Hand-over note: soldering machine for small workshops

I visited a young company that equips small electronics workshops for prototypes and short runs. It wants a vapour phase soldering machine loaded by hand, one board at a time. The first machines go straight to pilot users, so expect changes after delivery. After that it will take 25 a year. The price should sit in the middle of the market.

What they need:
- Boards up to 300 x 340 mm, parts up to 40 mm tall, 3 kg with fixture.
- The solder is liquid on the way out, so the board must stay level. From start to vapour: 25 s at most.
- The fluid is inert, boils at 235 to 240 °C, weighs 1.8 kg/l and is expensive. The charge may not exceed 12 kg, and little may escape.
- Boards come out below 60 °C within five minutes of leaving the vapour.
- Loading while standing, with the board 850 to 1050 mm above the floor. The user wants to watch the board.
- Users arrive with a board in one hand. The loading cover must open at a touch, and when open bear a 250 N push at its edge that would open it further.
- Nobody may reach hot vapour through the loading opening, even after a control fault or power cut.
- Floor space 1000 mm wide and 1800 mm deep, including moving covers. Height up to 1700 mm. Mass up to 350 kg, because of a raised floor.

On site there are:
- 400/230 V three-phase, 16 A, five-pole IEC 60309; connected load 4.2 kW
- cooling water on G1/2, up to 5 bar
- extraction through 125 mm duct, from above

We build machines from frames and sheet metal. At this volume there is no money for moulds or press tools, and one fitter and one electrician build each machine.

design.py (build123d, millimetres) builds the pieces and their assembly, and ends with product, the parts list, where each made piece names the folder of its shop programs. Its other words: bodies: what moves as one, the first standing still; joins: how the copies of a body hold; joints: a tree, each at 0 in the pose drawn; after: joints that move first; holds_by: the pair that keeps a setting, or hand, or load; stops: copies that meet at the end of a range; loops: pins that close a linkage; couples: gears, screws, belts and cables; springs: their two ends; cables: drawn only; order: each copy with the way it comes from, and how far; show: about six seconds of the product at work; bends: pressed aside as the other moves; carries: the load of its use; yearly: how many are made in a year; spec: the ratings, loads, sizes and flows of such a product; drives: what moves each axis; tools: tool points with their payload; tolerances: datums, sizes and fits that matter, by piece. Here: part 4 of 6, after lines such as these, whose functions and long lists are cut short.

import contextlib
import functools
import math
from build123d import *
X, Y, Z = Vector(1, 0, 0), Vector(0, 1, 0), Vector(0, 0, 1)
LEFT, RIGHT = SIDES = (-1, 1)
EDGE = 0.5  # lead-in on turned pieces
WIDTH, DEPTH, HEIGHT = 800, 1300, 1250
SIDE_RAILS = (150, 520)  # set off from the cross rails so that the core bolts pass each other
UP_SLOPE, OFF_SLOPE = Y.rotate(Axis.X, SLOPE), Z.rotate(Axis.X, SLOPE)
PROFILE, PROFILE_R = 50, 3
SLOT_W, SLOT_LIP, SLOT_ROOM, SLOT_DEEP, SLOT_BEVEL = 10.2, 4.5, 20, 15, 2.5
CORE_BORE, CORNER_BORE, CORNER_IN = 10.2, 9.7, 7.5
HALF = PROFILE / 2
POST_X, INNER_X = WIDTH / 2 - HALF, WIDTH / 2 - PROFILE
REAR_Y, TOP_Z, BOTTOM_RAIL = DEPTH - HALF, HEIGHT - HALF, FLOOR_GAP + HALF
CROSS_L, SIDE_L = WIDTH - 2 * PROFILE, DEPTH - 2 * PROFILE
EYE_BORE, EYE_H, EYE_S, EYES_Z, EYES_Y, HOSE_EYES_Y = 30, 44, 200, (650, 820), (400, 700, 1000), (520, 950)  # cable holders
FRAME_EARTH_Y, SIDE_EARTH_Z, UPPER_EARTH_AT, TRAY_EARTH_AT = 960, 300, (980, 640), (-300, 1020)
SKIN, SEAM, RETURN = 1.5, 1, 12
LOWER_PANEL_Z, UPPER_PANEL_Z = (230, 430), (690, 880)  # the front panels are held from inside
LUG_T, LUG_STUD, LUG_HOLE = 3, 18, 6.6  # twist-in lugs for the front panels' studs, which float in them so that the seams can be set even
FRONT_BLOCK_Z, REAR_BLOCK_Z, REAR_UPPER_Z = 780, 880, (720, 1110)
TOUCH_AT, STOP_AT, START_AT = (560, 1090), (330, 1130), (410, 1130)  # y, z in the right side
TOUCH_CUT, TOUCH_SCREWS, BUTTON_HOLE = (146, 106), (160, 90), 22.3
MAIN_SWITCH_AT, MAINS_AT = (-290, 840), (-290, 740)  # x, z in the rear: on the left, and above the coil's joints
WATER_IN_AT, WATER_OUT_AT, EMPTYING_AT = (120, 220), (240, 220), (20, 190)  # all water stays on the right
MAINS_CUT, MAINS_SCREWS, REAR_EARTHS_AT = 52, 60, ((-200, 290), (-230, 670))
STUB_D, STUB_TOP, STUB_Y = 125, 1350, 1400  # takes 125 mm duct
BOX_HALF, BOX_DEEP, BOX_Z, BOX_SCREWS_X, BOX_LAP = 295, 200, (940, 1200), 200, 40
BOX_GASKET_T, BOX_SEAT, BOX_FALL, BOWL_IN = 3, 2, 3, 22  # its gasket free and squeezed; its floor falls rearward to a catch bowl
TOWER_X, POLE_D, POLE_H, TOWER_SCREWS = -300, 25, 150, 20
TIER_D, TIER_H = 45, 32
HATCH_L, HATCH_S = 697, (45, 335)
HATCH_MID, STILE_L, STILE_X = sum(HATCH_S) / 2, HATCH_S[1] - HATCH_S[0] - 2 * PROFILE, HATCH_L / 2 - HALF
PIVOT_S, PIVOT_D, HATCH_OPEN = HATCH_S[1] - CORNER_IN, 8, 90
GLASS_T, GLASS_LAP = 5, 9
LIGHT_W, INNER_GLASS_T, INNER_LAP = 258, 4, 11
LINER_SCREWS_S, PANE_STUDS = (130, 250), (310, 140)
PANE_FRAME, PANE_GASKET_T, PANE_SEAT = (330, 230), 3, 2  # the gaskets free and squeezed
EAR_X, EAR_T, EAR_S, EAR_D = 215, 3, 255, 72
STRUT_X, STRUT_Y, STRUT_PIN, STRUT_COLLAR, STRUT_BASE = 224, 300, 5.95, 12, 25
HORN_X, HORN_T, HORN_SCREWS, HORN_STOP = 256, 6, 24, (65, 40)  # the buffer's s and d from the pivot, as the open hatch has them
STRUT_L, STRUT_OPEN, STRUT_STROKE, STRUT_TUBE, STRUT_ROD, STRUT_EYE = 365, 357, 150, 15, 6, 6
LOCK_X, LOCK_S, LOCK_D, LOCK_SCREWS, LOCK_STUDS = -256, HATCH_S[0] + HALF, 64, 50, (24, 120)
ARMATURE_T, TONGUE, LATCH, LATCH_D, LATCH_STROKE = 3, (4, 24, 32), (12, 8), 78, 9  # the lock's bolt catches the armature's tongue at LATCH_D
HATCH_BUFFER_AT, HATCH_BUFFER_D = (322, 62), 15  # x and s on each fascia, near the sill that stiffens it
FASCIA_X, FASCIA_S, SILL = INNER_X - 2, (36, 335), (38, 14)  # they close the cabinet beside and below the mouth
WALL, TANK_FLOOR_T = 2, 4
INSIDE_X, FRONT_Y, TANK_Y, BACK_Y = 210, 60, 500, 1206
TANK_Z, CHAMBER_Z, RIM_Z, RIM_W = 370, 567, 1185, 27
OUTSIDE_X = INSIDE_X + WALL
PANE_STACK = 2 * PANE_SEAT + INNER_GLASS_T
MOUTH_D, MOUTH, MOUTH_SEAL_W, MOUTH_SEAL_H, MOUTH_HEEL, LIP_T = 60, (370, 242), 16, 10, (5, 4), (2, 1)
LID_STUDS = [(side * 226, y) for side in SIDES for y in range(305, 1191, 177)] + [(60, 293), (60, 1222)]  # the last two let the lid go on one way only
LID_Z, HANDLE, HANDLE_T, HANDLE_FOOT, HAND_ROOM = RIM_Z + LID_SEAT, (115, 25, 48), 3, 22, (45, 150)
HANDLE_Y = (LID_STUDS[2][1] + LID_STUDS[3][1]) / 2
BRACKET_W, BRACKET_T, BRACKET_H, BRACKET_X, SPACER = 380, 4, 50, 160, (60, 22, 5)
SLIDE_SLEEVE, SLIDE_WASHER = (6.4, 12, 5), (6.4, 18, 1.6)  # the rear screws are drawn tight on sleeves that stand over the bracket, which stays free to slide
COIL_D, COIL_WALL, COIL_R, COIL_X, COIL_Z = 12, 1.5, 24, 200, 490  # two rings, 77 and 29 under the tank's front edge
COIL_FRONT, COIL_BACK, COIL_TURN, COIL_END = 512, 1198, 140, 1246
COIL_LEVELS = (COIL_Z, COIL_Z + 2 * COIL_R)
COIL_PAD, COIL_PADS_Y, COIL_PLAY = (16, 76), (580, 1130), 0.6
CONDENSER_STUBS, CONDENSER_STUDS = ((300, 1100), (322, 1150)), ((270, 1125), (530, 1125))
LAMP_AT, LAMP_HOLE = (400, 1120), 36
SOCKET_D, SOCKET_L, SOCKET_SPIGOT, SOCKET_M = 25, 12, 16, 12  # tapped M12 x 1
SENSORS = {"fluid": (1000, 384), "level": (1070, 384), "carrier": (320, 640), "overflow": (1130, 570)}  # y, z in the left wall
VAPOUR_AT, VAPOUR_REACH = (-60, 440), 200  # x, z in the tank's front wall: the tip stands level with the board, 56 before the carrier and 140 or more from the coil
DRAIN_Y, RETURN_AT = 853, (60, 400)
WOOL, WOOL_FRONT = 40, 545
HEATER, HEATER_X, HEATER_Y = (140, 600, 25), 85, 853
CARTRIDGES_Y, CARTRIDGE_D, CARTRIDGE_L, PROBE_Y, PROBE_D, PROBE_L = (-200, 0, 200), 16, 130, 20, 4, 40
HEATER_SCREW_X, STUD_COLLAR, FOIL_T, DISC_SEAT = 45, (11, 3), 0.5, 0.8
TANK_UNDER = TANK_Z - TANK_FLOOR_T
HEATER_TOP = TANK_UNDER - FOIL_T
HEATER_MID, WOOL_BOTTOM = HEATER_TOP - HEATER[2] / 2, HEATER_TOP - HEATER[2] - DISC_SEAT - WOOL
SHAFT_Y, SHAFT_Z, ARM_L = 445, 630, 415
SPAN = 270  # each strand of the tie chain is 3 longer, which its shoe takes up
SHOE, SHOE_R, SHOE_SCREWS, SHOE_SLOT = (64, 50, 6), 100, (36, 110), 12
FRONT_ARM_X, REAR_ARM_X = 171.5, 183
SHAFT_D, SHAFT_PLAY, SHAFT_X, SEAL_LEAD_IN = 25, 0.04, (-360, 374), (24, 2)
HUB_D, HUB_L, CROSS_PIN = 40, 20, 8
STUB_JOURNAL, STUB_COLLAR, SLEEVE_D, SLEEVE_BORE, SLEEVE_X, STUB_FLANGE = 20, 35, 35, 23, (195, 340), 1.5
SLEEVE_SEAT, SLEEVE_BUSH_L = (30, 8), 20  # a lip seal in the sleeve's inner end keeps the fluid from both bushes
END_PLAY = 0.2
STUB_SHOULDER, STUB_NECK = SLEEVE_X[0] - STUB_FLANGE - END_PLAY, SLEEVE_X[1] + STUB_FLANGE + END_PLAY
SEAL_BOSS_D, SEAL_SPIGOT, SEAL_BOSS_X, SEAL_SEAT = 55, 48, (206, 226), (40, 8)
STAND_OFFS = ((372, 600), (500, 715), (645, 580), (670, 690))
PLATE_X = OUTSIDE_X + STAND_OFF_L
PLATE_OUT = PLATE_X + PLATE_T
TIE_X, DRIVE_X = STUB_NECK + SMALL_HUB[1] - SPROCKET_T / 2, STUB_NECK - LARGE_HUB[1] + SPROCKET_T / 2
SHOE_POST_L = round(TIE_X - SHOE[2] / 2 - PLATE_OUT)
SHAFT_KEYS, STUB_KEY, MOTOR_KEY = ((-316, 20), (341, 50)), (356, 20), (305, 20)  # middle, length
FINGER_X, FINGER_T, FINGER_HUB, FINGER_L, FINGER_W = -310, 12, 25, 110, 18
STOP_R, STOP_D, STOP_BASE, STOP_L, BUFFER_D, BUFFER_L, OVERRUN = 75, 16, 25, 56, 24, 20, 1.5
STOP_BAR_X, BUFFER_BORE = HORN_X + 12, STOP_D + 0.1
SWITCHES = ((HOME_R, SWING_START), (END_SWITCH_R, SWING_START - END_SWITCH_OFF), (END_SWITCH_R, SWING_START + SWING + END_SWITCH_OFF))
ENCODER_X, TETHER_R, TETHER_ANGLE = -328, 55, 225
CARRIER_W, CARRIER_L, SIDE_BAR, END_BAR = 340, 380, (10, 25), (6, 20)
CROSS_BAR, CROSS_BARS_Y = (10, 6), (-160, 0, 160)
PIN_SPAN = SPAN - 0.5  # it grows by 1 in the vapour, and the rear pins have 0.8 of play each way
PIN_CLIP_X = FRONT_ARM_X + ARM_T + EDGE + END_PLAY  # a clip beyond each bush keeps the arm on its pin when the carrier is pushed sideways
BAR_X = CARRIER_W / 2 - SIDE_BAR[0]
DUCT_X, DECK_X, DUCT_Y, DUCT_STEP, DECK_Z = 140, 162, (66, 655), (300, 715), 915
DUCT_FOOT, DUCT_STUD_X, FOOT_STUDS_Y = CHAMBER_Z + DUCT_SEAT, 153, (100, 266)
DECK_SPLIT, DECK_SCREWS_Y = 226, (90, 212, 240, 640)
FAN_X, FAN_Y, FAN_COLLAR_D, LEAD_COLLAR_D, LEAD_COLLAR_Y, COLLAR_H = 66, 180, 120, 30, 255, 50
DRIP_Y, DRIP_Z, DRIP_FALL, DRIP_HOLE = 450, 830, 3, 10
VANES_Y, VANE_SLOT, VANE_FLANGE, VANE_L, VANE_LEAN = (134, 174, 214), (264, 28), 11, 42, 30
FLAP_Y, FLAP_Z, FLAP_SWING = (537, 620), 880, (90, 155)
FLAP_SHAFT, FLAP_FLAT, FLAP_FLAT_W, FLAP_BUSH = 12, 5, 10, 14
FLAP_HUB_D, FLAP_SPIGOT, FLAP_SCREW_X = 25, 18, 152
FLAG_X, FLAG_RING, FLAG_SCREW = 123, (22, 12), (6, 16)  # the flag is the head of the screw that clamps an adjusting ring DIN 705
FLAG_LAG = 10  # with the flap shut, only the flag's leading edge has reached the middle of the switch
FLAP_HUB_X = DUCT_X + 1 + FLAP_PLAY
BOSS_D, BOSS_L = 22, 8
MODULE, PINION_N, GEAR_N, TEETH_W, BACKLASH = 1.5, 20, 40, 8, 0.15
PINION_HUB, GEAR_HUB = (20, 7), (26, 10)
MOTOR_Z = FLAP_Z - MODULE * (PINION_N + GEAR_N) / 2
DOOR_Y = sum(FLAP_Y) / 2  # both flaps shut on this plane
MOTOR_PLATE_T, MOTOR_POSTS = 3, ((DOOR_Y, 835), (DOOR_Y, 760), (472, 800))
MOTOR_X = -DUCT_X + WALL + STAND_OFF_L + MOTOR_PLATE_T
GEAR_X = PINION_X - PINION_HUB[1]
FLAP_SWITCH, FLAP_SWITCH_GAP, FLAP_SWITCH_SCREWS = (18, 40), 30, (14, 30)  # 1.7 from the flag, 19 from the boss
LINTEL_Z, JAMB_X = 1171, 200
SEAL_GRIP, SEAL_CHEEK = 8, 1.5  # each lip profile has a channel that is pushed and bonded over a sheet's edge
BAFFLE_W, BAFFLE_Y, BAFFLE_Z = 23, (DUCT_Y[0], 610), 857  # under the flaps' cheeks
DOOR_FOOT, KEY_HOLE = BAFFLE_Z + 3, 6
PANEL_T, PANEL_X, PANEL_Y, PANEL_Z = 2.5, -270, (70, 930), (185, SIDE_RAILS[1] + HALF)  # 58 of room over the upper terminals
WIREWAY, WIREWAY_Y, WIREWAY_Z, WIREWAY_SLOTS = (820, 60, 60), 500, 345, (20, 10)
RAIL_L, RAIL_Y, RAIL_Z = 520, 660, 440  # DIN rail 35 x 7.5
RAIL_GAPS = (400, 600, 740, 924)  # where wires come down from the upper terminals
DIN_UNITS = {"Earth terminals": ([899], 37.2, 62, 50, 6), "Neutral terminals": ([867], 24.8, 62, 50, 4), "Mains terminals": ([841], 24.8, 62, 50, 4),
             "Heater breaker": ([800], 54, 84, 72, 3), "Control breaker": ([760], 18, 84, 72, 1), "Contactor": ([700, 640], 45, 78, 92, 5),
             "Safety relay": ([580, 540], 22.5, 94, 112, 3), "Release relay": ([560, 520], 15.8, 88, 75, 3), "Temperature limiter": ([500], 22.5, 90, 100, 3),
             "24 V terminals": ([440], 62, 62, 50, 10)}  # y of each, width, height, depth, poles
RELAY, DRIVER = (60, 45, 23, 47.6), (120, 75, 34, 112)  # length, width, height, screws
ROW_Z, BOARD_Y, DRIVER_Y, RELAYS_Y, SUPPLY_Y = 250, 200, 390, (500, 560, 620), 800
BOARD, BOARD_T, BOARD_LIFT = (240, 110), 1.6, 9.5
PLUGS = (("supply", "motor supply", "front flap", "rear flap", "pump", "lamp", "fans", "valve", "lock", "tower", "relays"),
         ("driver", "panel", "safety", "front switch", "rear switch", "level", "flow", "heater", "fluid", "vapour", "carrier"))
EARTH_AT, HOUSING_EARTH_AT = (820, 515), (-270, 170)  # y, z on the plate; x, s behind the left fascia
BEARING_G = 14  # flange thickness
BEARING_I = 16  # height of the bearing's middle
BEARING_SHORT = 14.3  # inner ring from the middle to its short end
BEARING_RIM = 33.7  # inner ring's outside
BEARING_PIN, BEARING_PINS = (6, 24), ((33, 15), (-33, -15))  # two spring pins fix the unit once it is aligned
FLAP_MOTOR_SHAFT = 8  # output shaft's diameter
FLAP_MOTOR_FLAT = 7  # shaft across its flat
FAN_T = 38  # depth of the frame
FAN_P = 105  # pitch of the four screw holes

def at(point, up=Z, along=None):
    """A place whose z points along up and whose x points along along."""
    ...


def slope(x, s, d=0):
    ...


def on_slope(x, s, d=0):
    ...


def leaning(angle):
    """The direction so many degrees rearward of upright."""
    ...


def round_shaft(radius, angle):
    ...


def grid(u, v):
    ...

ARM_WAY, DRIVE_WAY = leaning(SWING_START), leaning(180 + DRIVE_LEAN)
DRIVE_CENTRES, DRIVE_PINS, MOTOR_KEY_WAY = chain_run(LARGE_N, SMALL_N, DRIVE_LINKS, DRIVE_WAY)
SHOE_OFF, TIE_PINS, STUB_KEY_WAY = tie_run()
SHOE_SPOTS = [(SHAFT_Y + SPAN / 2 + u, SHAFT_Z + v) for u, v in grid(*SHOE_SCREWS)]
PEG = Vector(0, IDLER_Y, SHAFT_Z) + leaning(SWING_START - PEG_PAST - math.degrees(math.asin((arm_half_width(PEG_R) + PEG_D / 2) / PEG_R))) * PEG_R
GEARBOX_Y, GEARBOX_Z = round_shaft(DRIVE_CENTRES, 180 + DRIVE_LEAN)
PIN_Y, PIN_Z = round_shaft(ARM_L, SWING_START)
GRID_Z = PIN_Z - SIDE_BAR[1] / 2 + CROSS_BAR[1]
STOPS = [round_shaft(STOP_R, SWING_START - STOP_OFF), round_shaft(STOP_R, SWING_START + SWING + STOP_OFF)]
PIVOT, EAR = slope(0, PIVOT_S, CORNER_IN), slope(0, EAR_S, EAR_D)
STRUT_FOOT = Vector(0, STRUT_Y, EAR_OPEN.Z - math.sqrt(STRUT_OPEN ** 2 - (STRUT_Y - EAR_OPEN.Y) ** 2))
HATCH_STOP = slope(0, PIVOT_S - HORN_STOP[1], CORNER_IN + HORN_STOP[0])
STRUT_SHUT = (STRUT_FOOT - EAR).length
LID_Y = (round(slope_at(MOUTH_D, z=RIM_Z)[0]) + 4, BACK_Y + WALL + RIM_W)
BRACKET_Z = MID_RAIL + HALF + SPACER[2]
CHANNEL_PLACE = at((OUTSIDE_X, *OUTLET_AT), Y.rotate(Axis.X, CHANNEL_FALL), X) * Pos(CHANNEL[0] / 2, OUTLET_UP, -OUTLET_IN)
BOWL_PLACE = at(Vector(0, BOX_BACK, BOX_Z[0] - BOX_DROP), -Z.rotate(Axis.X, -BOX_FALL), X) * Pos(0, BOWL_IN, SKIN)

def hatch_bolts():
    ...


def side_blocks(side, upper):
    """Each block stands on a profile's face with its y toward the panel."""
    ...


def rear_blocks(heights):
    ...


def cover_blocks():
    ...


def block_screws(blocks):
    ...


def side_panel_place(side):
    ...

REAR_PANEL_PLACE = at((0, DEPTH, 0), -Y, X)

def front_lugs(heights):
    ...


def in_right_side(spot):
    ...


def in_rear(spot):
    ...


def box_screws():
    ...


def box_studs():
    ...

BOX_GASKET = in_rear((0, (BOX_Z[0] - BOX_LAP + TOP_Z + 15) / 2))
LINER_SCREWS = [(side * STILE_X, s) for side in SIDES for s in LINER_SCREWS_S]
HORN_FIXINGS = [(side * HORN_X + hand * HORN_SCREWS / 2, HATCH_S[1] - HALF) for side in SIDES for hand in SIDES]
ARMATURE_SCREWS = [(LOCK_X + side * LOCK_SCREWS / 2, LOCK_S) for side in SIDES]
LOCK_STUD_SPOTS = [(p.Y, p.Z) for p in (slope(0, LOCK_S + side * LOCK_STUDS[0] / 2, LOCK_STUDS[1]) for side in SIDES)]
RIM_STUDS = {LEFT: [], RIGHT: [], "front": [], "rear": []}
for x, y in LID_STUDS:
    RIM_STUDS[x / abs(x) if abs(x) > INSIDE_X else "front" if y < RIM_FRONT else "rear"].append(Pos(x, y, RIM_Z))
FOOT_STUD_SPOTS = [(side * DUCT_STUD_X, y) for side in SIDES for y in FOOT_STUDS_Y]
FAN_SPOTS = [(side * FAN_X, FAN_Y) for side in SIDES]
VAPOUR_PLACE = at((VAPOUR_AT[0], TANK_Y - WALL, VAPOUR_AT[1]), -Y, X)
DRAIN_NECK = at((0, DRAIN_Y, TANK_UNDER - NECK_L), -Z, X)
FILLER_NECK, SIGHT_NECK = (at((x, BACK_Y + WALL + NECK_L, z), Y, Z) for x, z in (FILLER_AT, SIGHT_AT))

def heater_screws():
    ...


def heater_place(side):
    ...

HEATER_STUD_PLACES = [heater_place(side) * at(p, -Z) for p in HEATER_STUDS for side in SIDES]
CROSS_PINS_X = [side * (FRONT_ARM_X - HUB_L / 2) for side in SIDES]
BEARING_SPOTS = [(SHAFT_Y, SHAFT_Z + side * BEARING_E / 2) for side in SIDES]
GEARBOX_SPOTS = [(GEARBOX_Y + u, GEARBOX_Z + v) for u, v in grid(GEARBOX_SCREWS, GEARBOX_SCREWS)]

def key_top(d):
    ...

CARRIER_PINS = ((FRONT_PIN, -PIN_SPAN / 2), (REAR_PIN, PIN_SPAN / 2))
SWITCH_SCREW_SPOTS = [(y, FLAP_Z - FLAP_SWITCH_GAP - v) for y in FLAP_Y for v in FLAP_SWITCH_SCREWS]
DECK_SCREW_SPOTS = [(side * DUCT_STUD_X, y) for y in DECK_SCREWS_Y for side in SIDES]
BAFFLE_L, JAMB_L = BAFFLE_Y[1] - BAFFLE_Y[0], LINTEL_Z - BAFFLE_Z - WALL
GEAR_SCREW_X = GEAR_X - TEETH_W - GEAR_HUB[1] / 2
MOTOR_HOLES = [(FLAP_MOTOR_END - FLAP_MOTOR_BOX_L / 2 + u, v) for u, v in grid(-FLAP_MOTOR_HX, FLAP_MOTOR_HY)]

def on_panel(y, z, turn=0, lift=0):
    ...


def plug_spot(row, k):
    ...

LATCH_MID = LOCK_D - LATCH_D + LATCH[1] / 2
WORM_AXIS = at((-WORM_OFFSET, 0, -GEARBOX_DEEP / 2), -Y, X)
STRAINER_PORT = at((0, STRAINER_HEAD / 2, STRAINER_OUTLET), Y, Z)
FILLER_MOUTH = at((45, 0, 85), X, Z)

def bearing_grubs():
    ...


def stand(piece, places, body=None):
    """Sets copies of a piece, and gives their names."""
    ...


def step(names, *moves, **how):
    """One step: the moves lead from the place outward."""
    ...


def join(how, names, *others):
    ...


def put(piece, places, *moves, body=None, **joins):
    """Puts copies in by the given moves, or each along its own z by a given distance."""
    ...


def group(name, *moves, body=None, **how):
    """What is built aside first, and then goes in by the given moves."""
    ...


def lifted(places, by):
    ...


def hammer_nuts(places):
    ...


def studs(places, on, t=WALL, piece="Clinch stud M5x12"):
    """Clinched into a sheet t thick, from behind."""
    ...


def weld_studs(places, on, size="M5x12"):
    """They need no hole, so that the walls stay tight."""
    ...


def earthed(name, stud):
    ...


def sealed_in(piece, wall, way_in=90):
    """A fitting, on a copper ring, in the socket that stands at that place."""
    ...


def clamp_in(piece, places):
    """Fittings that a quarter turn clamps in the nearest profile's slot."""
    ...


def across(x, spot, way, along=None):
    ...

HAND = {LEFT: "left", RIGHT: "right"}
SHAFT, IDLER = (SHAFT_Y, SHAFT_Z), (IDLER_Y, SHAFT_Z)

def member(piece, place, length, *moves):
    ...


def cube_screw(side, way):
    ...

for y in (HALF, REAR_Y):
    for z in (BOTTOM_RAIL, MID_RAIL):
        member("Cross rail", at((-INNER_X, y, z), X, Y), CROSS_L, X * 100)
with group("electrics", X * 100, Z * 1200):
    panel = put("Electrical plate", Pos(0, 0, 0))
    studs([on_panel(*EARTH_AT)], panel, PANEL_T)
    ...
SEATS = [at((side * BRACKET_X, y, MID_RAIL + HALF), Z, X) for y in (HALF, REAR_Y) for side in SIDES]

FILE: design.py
with group("housing", Z * 1100):
    tank = put("Tank floor", Pos(0, 0, TANK_UNDER))
    with group("rear wall", Z * 100):
        rear_wall = put("Rear wall", Pos(0, 0, 0), weld=tank)
        studs(RIM_STUDS["rear"], rear_wall, piece="Hard clinch stud M5x16")
        put("Tank neck", [FILLER_NECK, SIGHT_NECK], 60, weld=rear_wall)
    coil = put("Cooling coil", Pos(0, 0, 0), Y * -800, weld=rear_wall)
    FAN_STUDS = [at((x + u, y + v, CHAMBER_Z - WALL), -Z) for x, y in FAN_SPOTS for u, v in grid(FAN_P, FAN_P)]
    with group("chamber floor", Y * -200):
        floor = put("Chamber floor", Pos(0, 0, 0))
        put("Fan collar", [Pos(*spot, CHAMBER_Z - WALL) for spot in FAN_SPOTS], 60, weld=floor)
        put("Lead collar", Pos(0, LEAD_COLLAR_Y, CHAMBER_Z - WALL), 60, weld=floor)
        put("Wall socket", VAPOUR_PLACE * Pos(0, 0, SOCKET_L) * Rot(180, 0, 0), -60, weld=floor)
        weld_studs(FAN_STUDS, floor, "M4x45")
    join("weld", floor, *tank)
    with group("front wall", Y * -200):
        front_wall = put("Front wall", Pos(0, 0, 0), weld=floor)
        studs(RIM_STUDS["front"], front_wall, piece="Hard clinch stud M5x16")
    WALLS, JAMBS, FASCIAS = {}, {}, []
    for side in SIDES:
        with group(f"{HAND[side]} wall", X * side * 200):
            wall = WALLS[side] = put(f"Side wall {HAND[side]}", Pos(side * INSIDE_X, 0, 0))
            studs(RIM_STUDS[side], wall, piece="Hard clinch stud M5x16")
            put("Coil pad", [at((side * INSIDE_X, y, COIL_Z + COIL_R), Y * side, X * -side) for y in COIL_PADS_Y], X * -side * 40, weld=wall)
            put("Rest peg", across(side * INSIDE_X, (PEG.Y, PEG.Z), -side), 40, weld=wall)
            put("Seal boss", across(side * SEAL_BOSS_X[1], SHAFT, -side), -60, weld=wall)
            put("Idler sleeve", across(side * SLEEVE_X[0], IDLER, side), 60, weld=wall)
            put("Stand-off", [across(side * OUTSIDE_X, spot, side) for spot in STAND_OFFS], 160, weld=wall)
            put("Strut wall pin", across(side * STRUT_X, (STRUT_FOOT.Y, STRUT_FOOT.Z), side), 60, weld=wall)
            if side == LEFT:
                put("Wall socket", [across(-OUTSIDE_X - SOCKET_L, spot, 1) for spot in SENSORS.values()], -60, weld=wall)
                LOCK_STUD_PLACES = [across(-OUTSIDE_X, spot, -1) for spot in LOCK_STUD_SPOTS]
                weld_studs(LOCK_STUD_PLACES, wall)
            else:
                CONDENSER_STUD_PLACES = [across(INSIDE_X, spot, -1) for spot in CONDENSER_STUDS]
                weld_studs(CONDENSER_STUD_PLACES, wall)
                channel = put("Exhaust channel", CHANNEL_PLACE, X * 100, weld=wall)  # sealed round window and weep hole from inside
                put("Channel cap", CHANNEL_PLACE * Pos(0, 0, -WALL), -60, weld=channel)
            put("Baffle", Pos(side * (INSIDE_X - BAFFLE_W / 2), sum(BAFFLE_Y) / 2, BAFFLE_Z - WALL / 2), X * -side * 60, weld=wall)
            JAMBS[side] = put("Jamb", at((side * (INSIDE_X + JAMB_X) / 2, DOOR_Y - WALL / 2, BAFFLE_Z + (WALL + JAMB_L) / 2), Y, X), X * -side * 60, weld=wall)
        join("weld", wall, *tank, *rear_wall, *floor, *front_wall)
        # The rim's corners are welded full and ground flush, so that the gasket has an unbroken land
        put("Rim corner", Pos(side * (INSIDE_X + (WALL + RIM_W) / 2), LID_Y[1] - RIM_W / 2, RIM_Z - WALL), 40, weld=wall + rear_wall)
        FASCIAS += put(f"Fascia {HAND[side]}", on_slope(0, 0, MOUTH_D + WALL), 60, weld=wall)
    put("Sill", at(slope(0, SILL[0], (SILL[1] + MOUTH_D) / 2), -UP_SLOPE, X), OFF_SLOPE * 60, weld=front_wall + FASCIAS)
    HOUSING_EARTH = at(slope(*HOUSING_EARTH_AT, MOUTH_D + WALL), -OFF_SLOPE, -X)
    weld_studs([HOUSING_EARTH], FASCIAS[:1])
    bar = put("Stop bar", across(0, (HATCH_STOP.Y, HATCH_STOP.Z), 1), 600, weld=WALLS[LEFT] + WALLS[RIGHT])
    put("Front bracket", at((0, FRONT_Y, BRACKET_Z), Z, -X), Y * -100, weld=front_wall)
    put("Rear bracket", Pos(0, BACK_Y + WALL, BRACKET_Z), Y * 100, weld=rear_wall)
    put("Tank neck", DRAIN_NECK, 60, weld=tank)
    put("Wall socket", Pos(*RETURN_AT, CHAMBER_Z - WALL - SOCKET_L), -60, weld=floor)
    put("Heater stud", lifted(HEATER_STUD_PLACES, -FOIL_T), 30, weld=tank)
    for side in SIDES:
        put("Stop buffer", across(side * (STOP_BAR_X - BUFFER_L), (HATCH_STOP.Y, HATCH_STOP.Z), side), X * side * (BUFFER_L + 1), OFF_SLOPE * 60, glue=bar)
    put("Heater foil", [heater_place(side) for side in SIDES], -60)
    for side in SIDES:
        with group(f"{HAND[side]} heater", Z * -100):
            plate = heater_place(side)
            put("Heater plate", plate)
            put("Cartridge heater", [plate * at((HEATER[0] / 2 - CARTRIDGE_L, y, -HEATER[2] / 2), X) for y in CARTRIDGES_Y], 160)
            put("Heater thermocouple", plate * at((HEATER[0] / 2, PROBE_Y, -HEATER[2] / 2), X), 60)
            put("Set screw M4x4", lifted([plate * p for p in heater_screws()[:-1]], 4 - (HEATER[2] - CARTRIDGE_D + 0.03) / 2), 20)
            put("Set screw M4x10", lifted([plate * heater_screws()[-1]], 10 - (HEATER[2] - PROBE_D) / 2), 20)
    put("Disc spring", lifted(HEATER_STUD_PLACES, HEATER[2]), 30)
    put("Nut M6", lifted(HEATER_STUD_PLACES[8:], HEATER[2] + DISC_SEAT), 30)
    put("Cover post", lifted(HEATER_STUD_PLACES[:8], HEATER[2] + DISC_SEAT), 30)
    for piece, name in (("Fluid thermocouple", "fluid"), ("Level switch", "level"), ("Sensor gland", "carrier"), ("Overflow switch", "overflow")):
        sealed_in(piece, across(-OUTSIDE_X, SENSORS[name], -1))
    sealed_in("Return nipple", at((*RETURN_AT, CHAMBER_Z - WALL), -Z))
    # The slabs are set in silicate paste and closed with foil tape
    for side in SIDES:
        put(f"Side insulation {HAND[side]}", Pos(side * OUTSIDE_X, 0, 0), X * side * 200, glue=WALLS[side])
    put("Rear insulation", at((0, BACK_Y + WALL + WOOL, 0), -Y, X), Y * 150, glue=rear_wall)
    put("Front insulation", at((0, TANK_Y - WALL, 0), -Y, X), Y * -15, Z * -300, glue=floor)
    sealed_in("Vapour thermocouple", VAPOUR_PLACE, VAPOUR_REACH + 70)
    for side in SIDES:
        with group(f"{HAND[side]} heater cover", Z * -100):
            place = heater_place(side) * Pos(0, 0, WOOL_BOTTOM - HEATER_TOP)
            put("Bottom insulation", place, 60, glue=put("Heater cover", place * Pos(0, 0, -SKIN)))
    put("Slot screw M6x12", lifted(HEATER_STUD_PLACES[:8], HEATER_TOP - WOOL_BOTTOM + SKIN), 30)
    put("Fluid strainer", DRAIN_NECK, 90)  # each G1/2 fitting in a neck is sealed with PTFE tape
    sealed_in("Drain cock", DRAIN_NECK * STRAINER_PORT * Pos(0, 0, -SOCKET_L))
    for side, spot in zip(SIDES, FAN_SPOTS):  # the fans hang outside the housing
        fan = at((*spot, CHAMBER_Z - WALL), -Z, X)
        step(stand("Fan frame", fan) + stand("Fan rotor", fan, f"{HAND[side]} fan"), Z * -100)
    put("Nut M4", lifted(FAN_STUDS, FAN_T), 30)
    put("Front seal", at((0, FRONT_Y + WALL, BAFFLE_Z - WALL), Y, X), Z * 40, Y * 300, Z * 400, glue=front_wall)
    put("Stub grommet", [across(OUTSIDE_X, spot, 1) for spot in CONDENSER_STUBS], 20, snap=WALLS[RIGHT])
    put("Recovery condenser", Pos(INSIDE_X, 0, 0), X * -80, Y * 55, Z * 250)
    put("Nut M5", lifted(CONDENSER_STUD_PLACES, 2.5), X * -80, Y * 100, Z * 250)
    for piece, way, reach in (("Mouth seal long", UP_SLOPE, MOUTH[1] / 2), ("Mouth seal short", X, MOUTH[0] / 2)):
        for out in (way, -way):
            put(piece, at(slope(0, HATCH_MID, MOUTH_D) + out * reach, out.cross(OFF_SLOPE), out), OFF_SLOPE * 60, glue=front_wall)
    LOCK = on_slope(LOCK_X, LOCK_S, LOCK_D)
    step(stand("Guard lock", LOCK) + stand("Lock bolt", LOCK * Pos(0, 0, LATCH_MID), "lock bolt"), X * -150)
    put("Nut M5", lifted(LOCK_STUD_PLACES, 4), 120)
    earthed("housing", HOUSING_EARTH)
    HATCH_BUFFERS = [on_slope(side * HATCH_BUFFER_AT[0], HATCH_BUFFER_AT[1], MOUTH_D) for side in SIDES]
    put("Hatch buffer", HATCH_BUFFERS, 40)
    put("Nut M4", [p * Pos(0, 0, -WALL) * Rot(180, 0, 0) for p in HATCH_BUFFERS], 40)
    for side in SIDES:
        with group(f"{HAND[side]} bearing plate", X * side * 250):
            put(f"Bearing plate {HAND[side]}", at((PLATE_X if side == RIGHT else -PLATE_OUT, 0, 0), X, Y))
            if side == LEFT:
                for spot in STOPS:
                    post = put("Stop post", across(-PLATE_OUT - STOP_L, spot, 1), -60)
                    put("Cap screw M8x25", across(-PLATE_X, spot, 1), 40)
                    put("Stop buffer", across(-PLATE_OUT - STOP_L, spot, 1), -40, glue=post)
                for switch in SWITCHES:
                    put("Swing switch", across(FINGER_X + 2, round_shaft(*switch), -1), 80)
                    put("Switch nut", across(-PLATE_OUT, round_shaft(*switch), -1), 80)
                put("Tether post", across(-PLATE_OUT, round_shaft(TETHER_R, TETHER_ANGLE), -1), 40)
            else:
                GEARBOX = across(PLATE_X, (GEARBOX_Y, GEARBOX_Z), 1, Y)
                OUTPUT = across(0, (GEARBOX_Y, GEARBOX_Z), 1, MOTOR_KEY_WAY)
                step(stand("Swing gearbox", GEARBOX) + stand("Swing motor", GEARBOX * WORM_AXIS * Pos(0, 0, 90)) + stand("Swing brake", GEARBOX * WORM_AXIS * Pos(0, 0, 170))
                     + stand("Swing gearbox shaft", OUTPUT * Pos(0, 0, PLATE_X), "swing output"), X * -100)
                put("Washer M8", [across(PLATE_OUT, spot, 1) for spot in GEARBOX_SPOTS], 80)
                put("Cap screw M8x25", [across(PLATE_OUT + 1.6, spot, 1) for spot in GEARBOX_SPOTS], 80)
        put("Cap screw M8x25", [across(side * PLATE_OUT, spot, side) for spot in STAND_OFFS], 200)
put("Slot screw M6x20", lifted(SEATS[:2], SPACER[2] + BRACKET_T), 30)
for piece, height in (("Slide sleeve", 0), ("Large washer M6", SLIDE_SLEEVE[2]), ("Slot screw M6x20", SLIDE_SLEEVE[2] + SLIDE_WASHER[2])):
    put(piece, lifted(SEATS[2:], SPACER[2] + height), 30)
step(stand("Sight glass body", SIGHT_NECK) + stand("Sight glass", SIGHT_NECK), Y * 90)
for z, way in zip(COIL_LEVELS, (-Z, -X)):
    put("Coil elbow", at((COIL_X, COIL_END, z), Y, way), 90, crimp=coil)  # a nut squeezes its ferrule onto the tube

# 4. Arms, shaft and bearings
HUBS = []
for k, side in enumerate(SIDES, 1):
    sleeve, seat = [f"Idler sleeve-{k}"], across(side * (SLEEVE_X[0] + SLEEVE_SEAT[1]), IDLER, -side)
    put("Idler bush", across(side * SLEEVE_X[1], IDLER, side), 80, press=sleeve)
    put("Inner idler bush", seat * Pos(0, 0, -SLEEVE_BUSH_L - EDGE), 80, press=sleeve)
    put("Idler seal", seat, 80, press=sleeve)
    # The stub goes through the seal in a thin sleeve that covers its keyseat or groove
    with group(f"{HAND[side]} idler", X * -side * 185, Z * 700, body=f"{HAND[side]} idler"):
        arm = put("Rear arm", across(side * REAR_ARM_X, IDLER, side, ARM_WAY))
        put(f"Idler stub {HAND[side]}", across(0, IDLER, side, STUB_KEY_WAY), 30, weld=arm)
        put("Pivot bush", across(side * FRONT_ARM_X, (PIN_Y + SPAN, PIN_Z), -side), 30, press=arm)
        put("Thrust washer", across(side * STUB_SHOULDER, IDLER, side), 200)
for side in SIDES:
    with group(f"{HAND[side]} front arm", X * -side * 40, Y * 140, Z * 700, body="swing"):
        arm = put("Arm", across(side * FRONT_ARM_X, SHAFT, side, ARM_WAY))
        HUBS += put("Arm hub", across(side * (FRONT_ARM_X - HUB_L), SHAFT, side, ARM_WAY), -30, weld=arm)
        put("Pivot bush", across(side * FRONT_ARM_X, (PIN_Y, PIN_Z), -side), 30, press=arm)
SHAFT_PLACE = across(0, SHAFT, 1, ARM_WAY)
shaft = put("Drive shaft", SHAFT_PLACE, 800, body="swing")
# A bar through both front arms' bushes holds them in line while hubs and shaft are drilled together
for x, hub in zip(CROSS_PINS_X, HUBS):
    put("Cross pin", SHAFT_PLACE * at((HUB_D / 2, 0, x), X, Z), 60, body="swing", press=[hub, *shaft])
# A set-up bush in each seal's seat centres the shaft while its bearing is bolted down. Only then are the plate's pin holes drilled, through those of the housing.
# The bearing comes off for the bush to give way to the seal, which goes on over a coned sleeve that covers the keyseat; the pins bring the bearing back to its place.
for side in SIDES:
    put("Shaft seal", across(side * SEAL_BOSS_X[1], SHAFT, -side), -200, press=[f"Seal boss-{1 + (side > 0)}"])
    place = across(side * PLATE_OUT, SHAFT, side, Z)
    ring = place * Pos(0, 0, BEARING_I - BEARING_SHORT)
    step(stand("Bearing housing", place) + stand("Bearing outer ring", place) + stand("Bearing inner ring", ring, "swing"), X * side * 200)
    put("Set screw M6x5", lifted([ring * p for p in bearing_grubs()], 5 - (BEARING_RIM - SHAFT_D + SHAFT_PLAY) / 2), 10, body="swing")
    put("Washer M12", [across(side * (PLATE_OUT + BEARING_G), spot, side) for spot in BEARING_SPOTS], 200)
    put("Bearing bolt", [across(side * (PLATE_OUT + BEARING_G + 2.5), spot, side) for spot in BEARING_SPOTS], 200)
    put("Bearing pin", [place * Pos(*spot, BEARING_G - BEARING_PIN[1]) for spot in BEARING_PINS], 200, press=[f"Bearing housing-{1 + (side > 0)}", f"Bearing plate {HAND[side]}-1"])
put("Circlip", across(-STUB_NECK, IDLER, -1), 100, body="left idler", snap=["Idler stub left-1"])

# 5. Sprockets, chains, stop finger and encoder. Every set screw, and every screw in a moving body, gets thread lock.
IDLER_PLACE = across(0, IDLER, 1, STUB_KEY_WAY)
for piece, place, middle, body in (("Finger key", SHAFT_PLACE, SHAFT_KEYS[0][0], "swing"), ("Sprocket key", SHAFT_PLACE, SHAFT_KEYS[1][0], "swing"), ("Small key", IDLER_PLACE, STUB_KEY[0], "right idler"), ("Small key", OUTPUT, MOTOR_KEY[0], "swing output")):
    put(piece, place * Pos(0, 0, middle), place.x_axis.direction * 10, body=body)
for piece, place, bore, body in (("Large sprocket", SHAFT_PLACE * Pos(0, 0, DRIVE_X), SHAFT_D, "swing"), ("Tie sprocket", across(TIE_X, SHAFT, -1, ARM_WAY), SHAFT_D, "swing"),
                                 ("Small sprocket", across(TIE_X, IDLER, -1, STUB_KEY_WAY), STUB_JOURNAL, "right idler"), ("Small sprocket", across(DRIVE_X, (GEARBOX_Y, GEARBOX_Z), -1, MOTOR_KEY_WAY), STUB_JOURNAL, "swing output")):
    put(piece, place, X * 150, body=body)
    put("Set screw M6x12", place * at((key_top(bore) + 12, 0, 14), X), 30, body=body)
step(stand("Drive chain", across(DRIVE_X, SHAFT, 1, DRIVE_WAY)), in_place="wound")
step(stand("Tie chain", across(TIE_X, SHAFT, 1, Y)), in_place="wound")
SHOE_X = PLATE_OUT + SHOE_POST_L
put("Shoe post", [across(PLATE_OUT, spot, 1) for spot in SHOE_SPOTS], 150)
for side in SIDES:
    put("Chain shoe", across(SHOE_X + SHOE[2] / 2, (SHAFT_Y + SPAN / 2, SHAFT_Z + side * SHOE_OFF), 1, Y * side), Z * side * 5, X * 60)
put("Washer M8", [across(SHOE_X + SHOE[2], spot, 1) for spot in SHOE_SPOTS], 40)
put("Cap screw M8x20", [across(SHOE_X + SHOE[2] + 1.6, spot, 1) for spot in SHOE_SPOTS], 40)
FINGER = across(FINGER_X, SHAFT, -1, ARM_WAY)
put("Stop finger", FINGER, 150, body="swing")
put("Set screw M6x12", FINGER * at((-(SHAFT_D - SHAFT_PLAY) / 2 - 12, 0, FINGER_T / 2), -X), 20, body="swing")
ENCODER = across(ENCODER_X, SHAFT, -1, leaning(TETHER_ANGLE))
step(stand("Encoder case", ENCODER) + stand("Encoder hub", ENCODER, "swing"), X * -100)
join("clamp", ["Encoder hub-1"], *shaft)
put("Cap screw M5x10", ENCODER * Pos(TETHER_R, 0, 1), 100)

# 6. Cooling duct with the vapour lock; carrier
FLAPS = (("front", FLAP_Y[0], -Y, -X), ("rear", FLAP_Y[1], Z, X))  # name, shaft, the way it reaches as drawn, its own z
PINION_WAY, BETWEEN_FLAPS = (-Y).rotate(Axis.X, 180 / PINION_N), FLAP_Y[0] + 25
put("Duct gasket", Pos(0, (DUCT_Y[0] + DUCT_STEP[0]) / 2, CHAMBER_Z), Z * 110, Y * 260, Z * 600)
with group("cooling duct", Z * 12, Y * 100 + Z * 98, Y * 160, Z * 600):
    back = put("Duct back", Pos(0, 0, 0))
    PLATES = {}
    for side in SIDES:
        with group(f"{HAND[side]} duct side", X * side * 100):
            plate = PLATES[side] = put(f"Duct side {HAND[side]}", Pos(side * (DUCT_X - WALL), 0, 0))
            bosses = put("Flap boss", [across(side * (DUCT_X - WALL - BOSS_L), (y, FLAP_Z), side) for y in FLAP_Y], -30, weld=plate)
            weld_studs([at((side * DUCT_STUD_X, y, DUCT_FOOT), -Z) for y in FOOT_STUDS_Y], plate, "M5x12")
            put("Hard clinch nut M4", [at((side * DUCT_STUD_X, y, DECK_Z - 2 * WALL), -Z) for y in DECK_SCREWS_Y], 10, press=plate)
            put("Baffle", Pos(side * (DUCT_X + BAFFLE_W / 2), sum(BAFFLE_Y) / 2, BAFFLE_Z - WALL / 2), X * side * 60, weld=plate)
            put("Duct web", at((0, DOOR_Y, 0), Y * -side, X * side), X * side * 60, weld=plate)
            if side == LEFT:
                put("Stand-off", [across(WALL - DUCT_X, spot, 1) for spot in MOTOR_POSTS], 60, weld=plate)
            else:
                put("Hard clinch nut M4", [across(DUCT_X, spot, 1) for spot in SWITCH_SCREW_SPOTS], 10, press=plate)
        join("weld", plate, *back)
    front = put("Duct front", at((0, DUCT_Y[0] + WALL, (DUCT_FOOT + DECK_Z - WALL) / 2), -Y, X), 60, weld=PLATES[LEFT] + PLATES[RIGHT])
    put("Drip tray", Pos(0, DUCT_Y[0] + WALL, DRIP_Z) * Rot(DRIP_FALL, 0, 0) * Pos(0, (DRIP_Y - DUCT_Y[0]) / 2, -WALL), Z * 120, weld=PLATES[LEFT] + PLATES[RIGHT] + front)
    for k, (side, y) in enumerate((side, y) for side in SIDES for y in FLAP_Y):
        put("Flap bush", across(side * DUCT_X, (y, FLAP_Z), side), 40, press=[f"Flap boss-{k + 1}"])
    with group("flap motors", X * 30, Z * 250):
        put("Motor plate", at((MOTOR_X - MOTOR_PLATE_T, 0, 0), X, Y))
        for name, y, _, _ in FLAPS:
            motor, output = across(MOTOR_X, (y, MOTOR_Z), -1, Z), across(MOTOR_X, (y, MOTOR_Z), -1, PINION_WAY)
            step(stand("Flap gearbox", motor) + stand("Flap motor", motor) + stand("Flap motor tags", motor) + stand("Flap motor shaft", output, f"{name} pinion"), X * 60)
            put("Spring washer M4", [motor * Pos(u, v, MOTOR_PLATE_T) for u, v in MOTOR_HOLES], 30)
            put("Button screw M4x8", [motor * Pos(u, v, MOTOR_PLATE_T + 0.5) for u, v in MOTOR_HOLES], 30)
            pinion = across(GEAR_X - TEETH_W, (y, MOTOR_Z), 1, PINION_WAY)
            put("Flap pinion", pinion, -30, body=f"{name} pinion")
            put("Set screw M4x6", pinion * at((FLAP_MOTOR_FLAT - FLAP_MOTOR_SHAFT / 2 + 6, 0, TEETH_W + PINION_HUB[1] / 2), X), 20, body=f"{name} pinion")
    put("Cap screw M8x16", [across(MOTOR_X, spot, 1) for spot in MOTOR_POSTS], 40)
    for name, y, reach, own in FLAPS:
        flap, axle = f"{name} flap", across(0, (y, FLAP_Z), 1, -reach)
        put("Flap gear", across(GEAR_X, (y, FLAP_Z), -1, -reach), X * -10, Z * 100, body=flap)
        with group(flap, Y * math.copysign(520, y - DOOR_Y), body=flap):
            leaf = put("Flap", at((0, y, FLAP_Z), own, reach))
            put("Flap hub", [across(side * FLAP_HUB_X, (y, FLAP_Z), side, -reach) for side in SIDES], -30, weld=leaf)
        flag = across(FLAG_X, (y, FLAP_Z), 1, (-reach).rotate(Axis((0, 0, 0), own), -FLAG_LAG))
        put("Flag ring", flag, X * -20, Y * (BETWEEN_FLAPS - y), Z * 400, body=flap)
        put("Flap shaft", axle, 400, body=flap)
        for x in (-FLAP_SCREW_X, FLAP_SCREW_X):
            put("Set screw M5x8", axle * at((FLAP_FLAT + 8, 0, x), X), reach * -25, X * x, body=flap)
        put("Set screw M5x8", axle * at((FLAP_FLAT + 8, 0, GEAR_SCREW_X), X), reach * -15, Y * (BETWEEN_FLAPS - y), Z * 400, body=flap)
        # Once the machine is wired, each ring is set so that its switch trips 2 degrees before the flap is shut
        put("Flag screw", flag * at(((FLAP_SHAFT - SHAFT_PLAY) / 2 + FLAG_SCREW[1], 0, 0), X), flag.x_axis.direction * 12, X * -60, Y * (BETWEEN_FLAPS - y), Z * 400, body=flap)
    for y in FLAP_Y:
        put("Flap switch", across(DUCT_X - WALL, (y, FLAP_Z - FLAP_SWITCH_GAP), -1, -Y), X * -30, Y * (BETWEEN_FLAPS - y), Z * 400)
    for spot in SWITCH_SCREW_SPOTS:
        put("Cap screw M4x25", across(DUCT_X - WALL - FLAP_SWITCH[0], spot, -1), X * -40, Y * (BETWEEN_FLAPS - spot[0]), Z * 400)
    cover = put("Deck cover", Pos(0, 0, DECK_Z - WALL), Y * -650)
    put("Threshold seal", at((DECK_X, DOOR_Y, DECK_Z), -X, Z), Y * -15, Z * 300, glue=cover)
    with group("fan deck", Z * 100):
        deck = put("Fan deck", Pos(0, 0, DECK_Z - WALL))
        for y in VANES_Y[::-1]:
            put("Air vane", Pos(0, y, DECK_Z - WALL), Y * -60 + Z * -40, weld=deck)
    put("Button screw M4x8", [Pos(*spot, DECK_Z) for spot in DECK_SCREW_SPOTS], 30)
put("Nut M5", [at((*spot, CHAMBER_Z - WALL), -Z) for spot in FOOT_STUD_SPOTS], Z * -50, Y * -400)
for k, side in enumerate(SIDES, 1):
    for x, way, baffle in ((INSIDE_X - BAFFLE_W, -side, f"Baffle-{k}"), (DUCT_X + BAFFLE_W, side, f"Baffle-{k + 2}")):
        start = BAFFLE_Y[0] if way == LEFT else BAFFLE_Y[1] - SEAL_GRIP
        put(f"Slot seal {HAND[way]}", at((side * x, start, BAFFLE_Z), Y * -way, X * way), Y * 594, Z * 500, glue=[baffle])
    put("Jamb seal", at((side * JAMB_X, DOOR_Y, DOOR_FOOT), Z, X * -side), Z * 400, glue=JAMBS[side])
CARRIER = Pos(0, PIN_Y + PIN_SPAN / 2, PIN_Z)
with group("carrier", Z * 45, Y * -600, body="carrier"):
    front = put("Carrier end bar", CARRIER * at((0, (END_BAR[0] - CARRIER_L) / 2, (END_BAR[1] - SIDE_BAR[1]) / 2), X, Y))
    bars = put("Carrier side bar", [CARRIER * at((side * BAR_X, 0, 0), Y, X * side) for side in SIDES], Z * 50, weld=front)
    put("Carrier end bar", CARRIER * at((0, (CARRIER_L - END_BAR[0]) / 2, (END_BAR[1] - SIDE_BAR[1]) / 2), X, Y), Z * 50, weld=bars)
    rests = put("Carrier cross bar", [CARRIER * at((0, y, (CROSS_BAR[1] - SIDE_BAR[1]) / 2), X, Y) for y in CROSS_BARS_Y], Z * 50, weld=bars)
for piece, (_, y) in zip(("Front carrier pin", "Rear carrier pin"), CARRIER_PINS):  # drawn tight on their cones, with thread lock for 340 C
    put(piece, [CARRIER * across(side * BAR_X, (y, 0), side) for side in SIDES], -40, body="carrier")
    put("E-clip", [CARRIER * across(side * PIN_CLIP_X, (y, 0), side, -Z) for side in SIDES], Z * 12, body="carrier")

put("Carrier grid", CARRIER * Pos(0, 0, GRID_Z - PIN_Z), Z * 40, Y * -600, body="carrier", rests=rests)

# 7. Lamp and lid; the last rail, and the holders for cables and hoses
LAMP = across(-INSIDE_X, LAMP_AT, 1)
step(stand("Lamp holder", LAMP) + stand("Lamp glass", LAMP), X * 60, Z * 200)
put("Lamp nut", across(-OUTSIDE_X, LAMP_AT, -1), 250)
put("Lid gasket", Pos(0, 0, RIM_Z), 120)
with group("lid", Z * 180):
    lid = put("Lid", Pos(0, 0, LID_Z))
    lintel = put("Lintel", Pos(0, DOOR_Y, LID_Z), -80, weld=lid)
    put("Lid handle", [Pos(side * (OUTSIDE_X + RIM_W - HANDLE[1] / 2 - 2), HANDLE_Y, LID_Z + WALL) for side in SIDES], 60, weld=lid)
    put("Lintel seal", at((JAMB_X, DOOR_Y, LINTEL_Z), -X, -Z), Z * -40, glue=lintel)
    put("Lid insulation", Pos(0, 0, LID_Z + WALL), 60, glue=lid)
put("Lid nut", [Pos(*spot, LID_Z + WALL) for spot in LID_STUDS], 100)
member("Rear top rail", at((-INNER_X, REAR_Y, TOP_Z), X, Y), CROSS_L, Z * 100)
put("Cube screw", [cube_screw(side, X * side) for side in SIDES], 90)
for side in SIDES:
    clamp_in("Cable holder", [at(slope(side * POST_X, EYE_S, PROFILE), -OFF_SLOPE, UP_SLOPE), *[at((side * POST_X, PROFILE, z), Y, Z) for z in EYES_Z]])
clamp_in("Cable holder", [at((-POST_X, y, HEIGHT - PROFILE), -Z, Y) for y in EYES_Y] + [at((INNER_X, y, TOP_Z), -X, Y) for y in HOSE_EYES_Y])

# 8. Front panels and hatch
for piece, place, heights in (("Lower front panel", at((0, 0, 0), Y, -X), LOWER_PANEL_Z), ("Upper front panel", Pos(0, 0, 0), UPPER_PANEL_Z)):
    clamp_in("Panel lug", front_lugs(heights))
    fixings = [lug * at((0, HALF - SKIN, LUG_STUD), -Y) for lug in front_lugs(heights)]
    with group(piece.lower(), Y * -150):
        put("Panel stud", fixings, 50, weld=put(piece, place))
    for side in SIDES:  # through the cabinet's open sides
        near = [p for p in fixings if p.position.X * side > 0]
        put("Large washer M5", lifted(near, LUG_T), Y * 60, X * side * 150)
        put("Nut M5", lifted(near, LUG_T + 1.2), Y * 60, X * side * 150)
BACK = PROFILE + WALL
with group("hatch", OFF_SLOPE * 200, body="hatch", aside={"Lock bolt-1": [LATCH_STROKE, 0, 0]}):
    low = at(slope(HATCH_L / 2, HATCH_S[0] + HALF, HALF), -X, -OFF_SLOPE)
    high = at(slope(-HATCH_L / 2, HATCH_S[1] - HALF, HALF), X, -OFF_SLOPE)
    rail = put("Hatch bottom rail", low)
    strips = put("Glazing strip long", at(slope(STILE_X - HALF, HATCH_S[0] + PROFILE, HALF), -X, -OFF_SLOPE), UP_SLOPE * 40, press=rail)
    for side in SIDES:
        stile = put("Hatch stile", at(slope(side * STILE_X, HATCH_S[0] + PROFILE, HALF), UP_SLOPE, X), UP_SLOPE * 60)
        strips += put("Glazing strip short", at(slope(side * (STILE_X - HALF), HATCH_S[0] + PROFILE, HALF), UP_SLOPE, OFF_SLOPE * side), X * -side * 40, press=stile)
    put("Core bolt", lifted([low * p for p in hatch_bolts()], -SLOT_DEEP), 90)
    pane = put("Outer pane", on_slope(0, HATCH_MID, HALF + GLASS_T / 2), UP_SLOPE * 250, glue=strips)  # sealed with silicone
    with group("hatch top rail", UP_SLOPE * 60):
        rail = put("Hatch top rail", high)
        put("Glazing strip long", at(slope(HALF - STILE_X, HATCH_S[1] - PROFILE, HALF), X, -OFF_SLOPE), UP_SLOPE * -40, press=rail, glue=pane)
        put("Pivot bush", [at(slope(side * HATCH_L / 2, PIVOT_S, CORNER_IN), X * side) for side in SIDES], 30, press=rail)
    put("Core bolt", lifted([high * p for p in hatch_bolts()], -SLOT_DEEP), 90)
    LINER_FIXINGS = [at(slope(x, s, PROFILE), -OFF_SLOPE, UP_SLOPE) for x, s in LINER_SCREWS] + [at(slope(x, s, PROFILE), -OFF_SLOPE, X) for x, s in HORN_FIXINGS + ARMATURE_SCREWS]
    hammer_nuts(LINER_FIXINGS)
    with group("hatch liner", OFF_SLOPE * -80):
        liner = put("Hatch liner", on_slope(0, 0, BACK))
        for side in SIDES:
            ear = put("Strut ear", at(slope(side * EAR_X, EAR_S, EAR_D), X * side, UP_SLOPE * -side), OFF_SLOPE * -40, weld=liner)
            put("Strut ear pin", at(slope(side * STRUT_X, EAR_S, EAR_D), X * side), 30, weld=ear)
            put("Stop horn", at(slope(side * HORN_X + HORN_T / 2, PIVOT_S, CORNER_IN), -X, UP_SLOPE), OFF_SLOPE * -60, weld=liner)
        PANE = at(slope(0, HATCH_MID, BACK), -OFF_SLOPE, X)
        PANE_STUD_PLACES = [PANE * Pos(p) for p in grid(*PANE_STUDS)]
        weld_studs(PANE_STUD_PLACES, liner, "M4x16")
        put("Pane spacer", PANE_STUD_PLACES, 30)
        gasket = put("Pane gasket", PANE, 40, glue=liner)  # self-adhesive
        pane = put("Inner pane", PANE * Pos(0, 0, PANE_SEAT), 40, glue=gasket)
        put("Pane gasket", PANE * Pos(0, 0, PANE_SEAT + INNER_GLASS_T), 40, glue=pane)
        put("Pane frame", PANE * Pos(0, 0, PANE_STACK), 40)
        put("Nut M4", lifted(PANE_STUD_PLACES, PANE_STACK + WALL), 30)
        put("Hatch insulation", [on_slope(side * (LIGHT_W / 2 + STILE_X - HALF - SEAM) / 2, HATCH_MID, PROFILE) for side in SIDES], 40, glue=liner)
    put("Slot screw M6x12", lifted(LINER_FIXINGS[:-2], WALL), 30)
    put("Lock armature", at(slope(LOCK_X, LOCK_S, BACK), -OFF_SLOPE, X), 40)
    put("Armature screw", lifted(LINER_FIXINGS[-2:], WALL + ARMATURE_T), 40)
for side in SIDES:
    put("Hatch pivot pin", at(slope(side * (WIDTH / 2 - 60), PIVOT_S, CORNER_IN), X * side), 80, press=[f"Slope post-{1 + (side > 0)}"])  # grooves in its outer half grip the post
    way = (STRUT_FOOT - EAR).normalized()
    strut = at(EAR + X * side * (STRUT_X + (STRUT_EYE + END_PLAY) / 2), X, way)
    step(stand("Gas spring tube", strut, f"{HAND[side]} spring tube") + stand("Gas spring rod", strut * Pos(STRUT_SHUT - STRUT_L, 0), f"{HAND[side]} spring rod"), X * side * 200)
    for spot, body in ((EAR, "hatch"), (STRUT_FOOT, "frame")):
        put("E-clip", at(spot + X * side * (STRUT_X + STRUT_EYE + END_PLAY), X * side, UP_SLOPE), UP_SLOPE * -12, body=body)

# 9. Panels, controls, exhaust and signal tower
clamp_in("Panel block", cover_blocks())
put("Top cover", Pos(0, 0, 0), Z * 100)
put("Panel screw", block_screws(cover_blocks()), 30)
clamp_in("Panel block", rear_blocks(LOWER_PANEL_Z))
REAR_EARTHS = [at((x, DEPTH - SKIN, z), -Y, -X) for x, z in REAR_EARTHS_AT]
inside = Pos(0, 0, -SKIN) * Rot(180, 0, 0)
with group("water panel", Y * 300):
    studs(REAR_EARTHS[:1], put("Lower rear panel", REAR_PANEL_PLACE), SKIN)
    earthed("lower rear", REAR_EARTHS[0])
    put("Bulkhead union", [in_rear(WATER_IN_AT), in_rear(WATER_OUT_AT)], 60)
    put("Emptying cock", in_rear(EMPTYING_AT), 60)
    put("Bulkhead nut", [in_rear(spot) * inside for spot in (WATER_IN_AT, WATER_OUT_AT, EMPTYING_AT)], 40)
    WATER_IN, WATER_OUT = (at((x, DEPTH - 14, z), -Y, Z) for x, z in (WATER_IN_AT, WATER_OUT_AT))
    put("Water strainer", WATER_IN, 40)
    put("Water valve", WATER_IN * Pos(0, 0, 55), 40)
    put("Flow switch", WATER_OUT, 40)
put("Panel screw", block_screws(rear_blocks(LOWER_PANEL_Z)), 30)
put("Filler", FILLER_NECK, 120)
put("Filler cap", FILLER_NECK * FILLER_MOUTH, 30)
clamp_in("Panel block", rear_blocks(REAR_UPPER_Z))
with group("mains panel", Y * 100):
    panel, INLET_STUDS = put("Upper rear panel", REAR_PANEL_PLACE), [in_rear(MAINS_AT) * Pos(p) for p in grid(MAINS_SCREWS, MAINS_SCREWS)]
    studs(box_studs() + REAR_EARTHS[1:], panel, SKIN)
    studs(INLET_STUDS, panel, SKIN, "Clinch stud M4x16")
    earthed("upper rear", REAR_EARTHS[1])
    put("Mains inlet", in_rear(MAINS_AT), 60)
    put("Nut M4", lifted(INLET_STUDS, 9), 60)
    step(stand("Main switch plate", in_rear(MAIN_SWITCH_AT)) + stand("Main switch knob", in_rear(MAIN_SWITCH_AT) * Pos(0, 0, 5)), Y * 40)
    put("Main switch block", in_rear(MAIN_SWITCH_AT) * inside, 40)
put("Panel screw", block_screws(rear_blocks(REAR_UPPER_Z)), 30)
hammer_nuts(box_screws())
put("Box gasket", BOX_GASKET, 60, glue=panel)  # self-adhesive
with group("exhaust box", Y * 100):
    box = put("Exhaust box", Pos(0, 0, 0))
    for side in SIDES:
        put("Exhaust box end", at((side * (BOX_HALF - SKIN / 2) - SKIN / 2, 0, 0), X, Y), X * side * 40, weld=box)
    put("Exhaust stub", Pos(0, STUB_Y, BOX_Z[1] + SKIN), 40, weld=box)
    put("Box socket", BOWL_PLACE * Pos(0, 0, SOCKET_L) * Rot(180, 0, 0), -40, weld=box)
put("Slot screw M6x12", lifted(box_screws(), BOX_SEAT + SKIN), 250)
put("Nut M5", lifted(box_studs(), BOX_SEAT + SKIN), 250)
sealed_in("Catch bowl", BOWL_PLACE)
TOWER = Pos(TOWER_X, REAR_Y, HEIGHT)
put("Cable sleeve", TOWER * Pos(0, 0, -PROFILE), 60, glue=["Rear top rail-1"])
TOWER_FIXINGS = [TOWER * Pos(side * TOWER_SCREWS, 0) for side in SIDES]
hammer_nuts(TOWER_FIXINGS)
step(stand("Tower pole", TOWER) + [stand(f"Tower lamp {colour}", TOWER * Pos(0, 0, POLE_H + 20 + k * TIER_H))[0] for k, colour in enumerate(("green", "amber", "red"))], Z * 60)
put("Slot screw M6x20", lifted(TOWER_FIXINGS, 8), 30)
FRAME_EARTH = at((-POST_X, FRAME_EARTH_Y, SIDE_RAILS[0] + HALF), Z, Y)
clamp_in("Earth block", [FRAME_EARTH])
earthed("frame", FRAME_EARTH * Pos(0, 0, 3) * Rot(0, 0, -90))
for side in SIDES:
    clamp_in("Panel block", side_blocks(side, False))
    with group(f"lower {HAND[side]} panel", X * side * 100):
        stud = across(side * (WIDTH / 2 - SKIN), (DEPTH / 2, SIDE_EARTH_Z), -side, -Z)
        studs([stud], put("Lower side panel", side_panel_place(side)), SKIN)
        earthed(f"lower {HAND[side]}", stud)
    put("Panel screw", block_screws(side_blocks(side, False)), 30)
clamp_in("Panel block", side_blocks(LEFT, True))
with group("upper left panel", X * -100):
    stud = across(SKIN - WIDTH / 2, UPPER_EARTH_AT, 1, -Z)
    studs([stud], put("Upper side panel left", side_panel_place(LEFT)), SKIN)
    earthed("upper left", stud)
put("Panel screw", block_screws(side_blocks(LEFT, True)), 30)
clamp_in("Panel block", side_blocks(RIGHT, True))
with group("control side", X * 120):
    put("Upper side panel right", side_panel_place(RIGHT))
    step(stand("Touch panel", in_right_side(TOUCH_AT)) + stand("Touch screen", in_right_side(TOUCH_AT) * Pos(0, 0, 7)), X * 60)
    join("glue", ["Touch screen-1"], "Touch panel-1")
    put("Button screw M4x8", [in_right_side(TOUCH_AT) * Pos(p) * inside for p in grid(*TOUCH_SCREWS)], 60)
    step(stand("Stop button collar", in_right_side(STOP_AT)) + stand("Stop button head", in_right_side(STOP_AT) * Pos(0, 0, 8)), X * 40)
    put("Start button", in_right_side(START_AT), 40)
    put("Stop button contacts", in_right_side(STOP_AT) * inside, 40)
    put("Start button contacts", in_right_side(START_AT) * inside, 40)
put("Panel screw", block_screws(side_blocks(RIGHT, True)), 30)


# ---- Cables and hoses

CABLES = []
MAINS, EARTH, SUPPLY, SIGNAL, SAFETY, GLASS_FIBRE, TYPE_K = "black rubber", "#9acd32 plastic", "dark blue plastic", "grey plastic", "yellow plastic", "white plastic", "brown plastic"


def rounded(d, points):
    """Points and directions along straight runs whose corners are bent at 3.5 diameters."""
    points = [Vector(p) for p in points]
    ways = [(b - a).normalized() for a, b in zip(points, points[1:])]
    rooms = [(b - a).length * (0.95 if k in (0, len(ways) - 1) else 0.49) for k, (a, b) in enumerate(zip(points, points[1:]))]
    line = [(points[0], ways[0])]
    for corner, u, v, *room in zip(points[1:], ways, ways[1:], rooms, rooms[1:]):
        if u.get_angle(v) > 0.5:
            reach = min(max(3.5 * d * math.tan(math.radians(u.get_angle(v)) / 2), d), *room)
            line += [(corner - u * reach, u), (corner + v * reach, v)]
    return line + [(points[-1], ways[-1])]


def lay(d, finish, *points, **moving):
    """A cable on the frame, which may go on over moving bodies."""
    stretches = {"frame": points, **moving}
    CABLES.append({"d": d, "finish": finish, "through": [[body, [round(v, 2) for v in p], [round(v, 4) for v in way]] for body, run in stretches.items() for p, way in rounded(d, run)]})


def wire(d, finish, start, end, **moving):
    """From one end into the wireway, along it, and out to the other. Each end is given from its terminal toward the wireway."""
    lane = WIREWAY_Z - 15 + 5 * (len(CABLES) % 5)
    into = lambda points: [*points, (*list(points[-1])[:2], lane)]
    lay(d, finish, *into(start), *into(end)[::-1], **moving)


def terminal(name, dy=0, depth=22, copy=0):
    ys, _, high, *_ = DIN_UNITS[name]
    return [(PANEL_X - depth, ys[copy] + dy, RAIL_Z - high / 2)]


def upper(name, down, dy=0, depth=22, copy=0):
    """An upper terminal: the wire arches over to a gap between the units at y = down."""
    ys, _, high, *_ = DIN_UNITS[name]
    x, y, top = PANEL_X - depth, ys[copy] + dy, PANEL_Z[1] - 22
    return [(x, y, RAIL_Z + high / 2), (x, y, top), (x, down, top)]


def clamp(name, k, top=False):
    """A clamp of the earth, neutral or phase block, which takes one conductor."""
    _, wide, _, _, poles = DIN_UNITS[name]
    dy, depth, pitch = ((k + 0.5) / poles - 0.5) * wide, 11 + 4 * k, WIREWAY_SLOTS[0]
    if top:
        return upper(name, RAIL_GAPS[3] + 5 * list(DIN_UNITS).index(name), dy, depth)
    (x, y, z), = terminal(name, dy, depth)
    return [(x, y, z), (x, y, z - 8), (x, round(y / pitch) * pitch, z - 28)]


def from_front(point, depth):
    return [point, (PANEL_X - depth, *list(point)[1:])]


def plug(name, dy=0):
    row, k = next((row, names.index(name)) for row, names in enumerate(PLUGS) if name in names)
    return from_front((on_panel(BOARD_Y, ROW_Z) * Pos(*plug_spot(row, k), BOARD_LIFT + BOARD_T + 1)).position + Y * dy, (36, 50)[row])


def driver(k, depth=14):
    return [(PANEL_X - depth, DRIVER_Y - 50 + WIREWAY_SLOTS[0] * k, ROW_Z + DRIVER[1] / 2)]
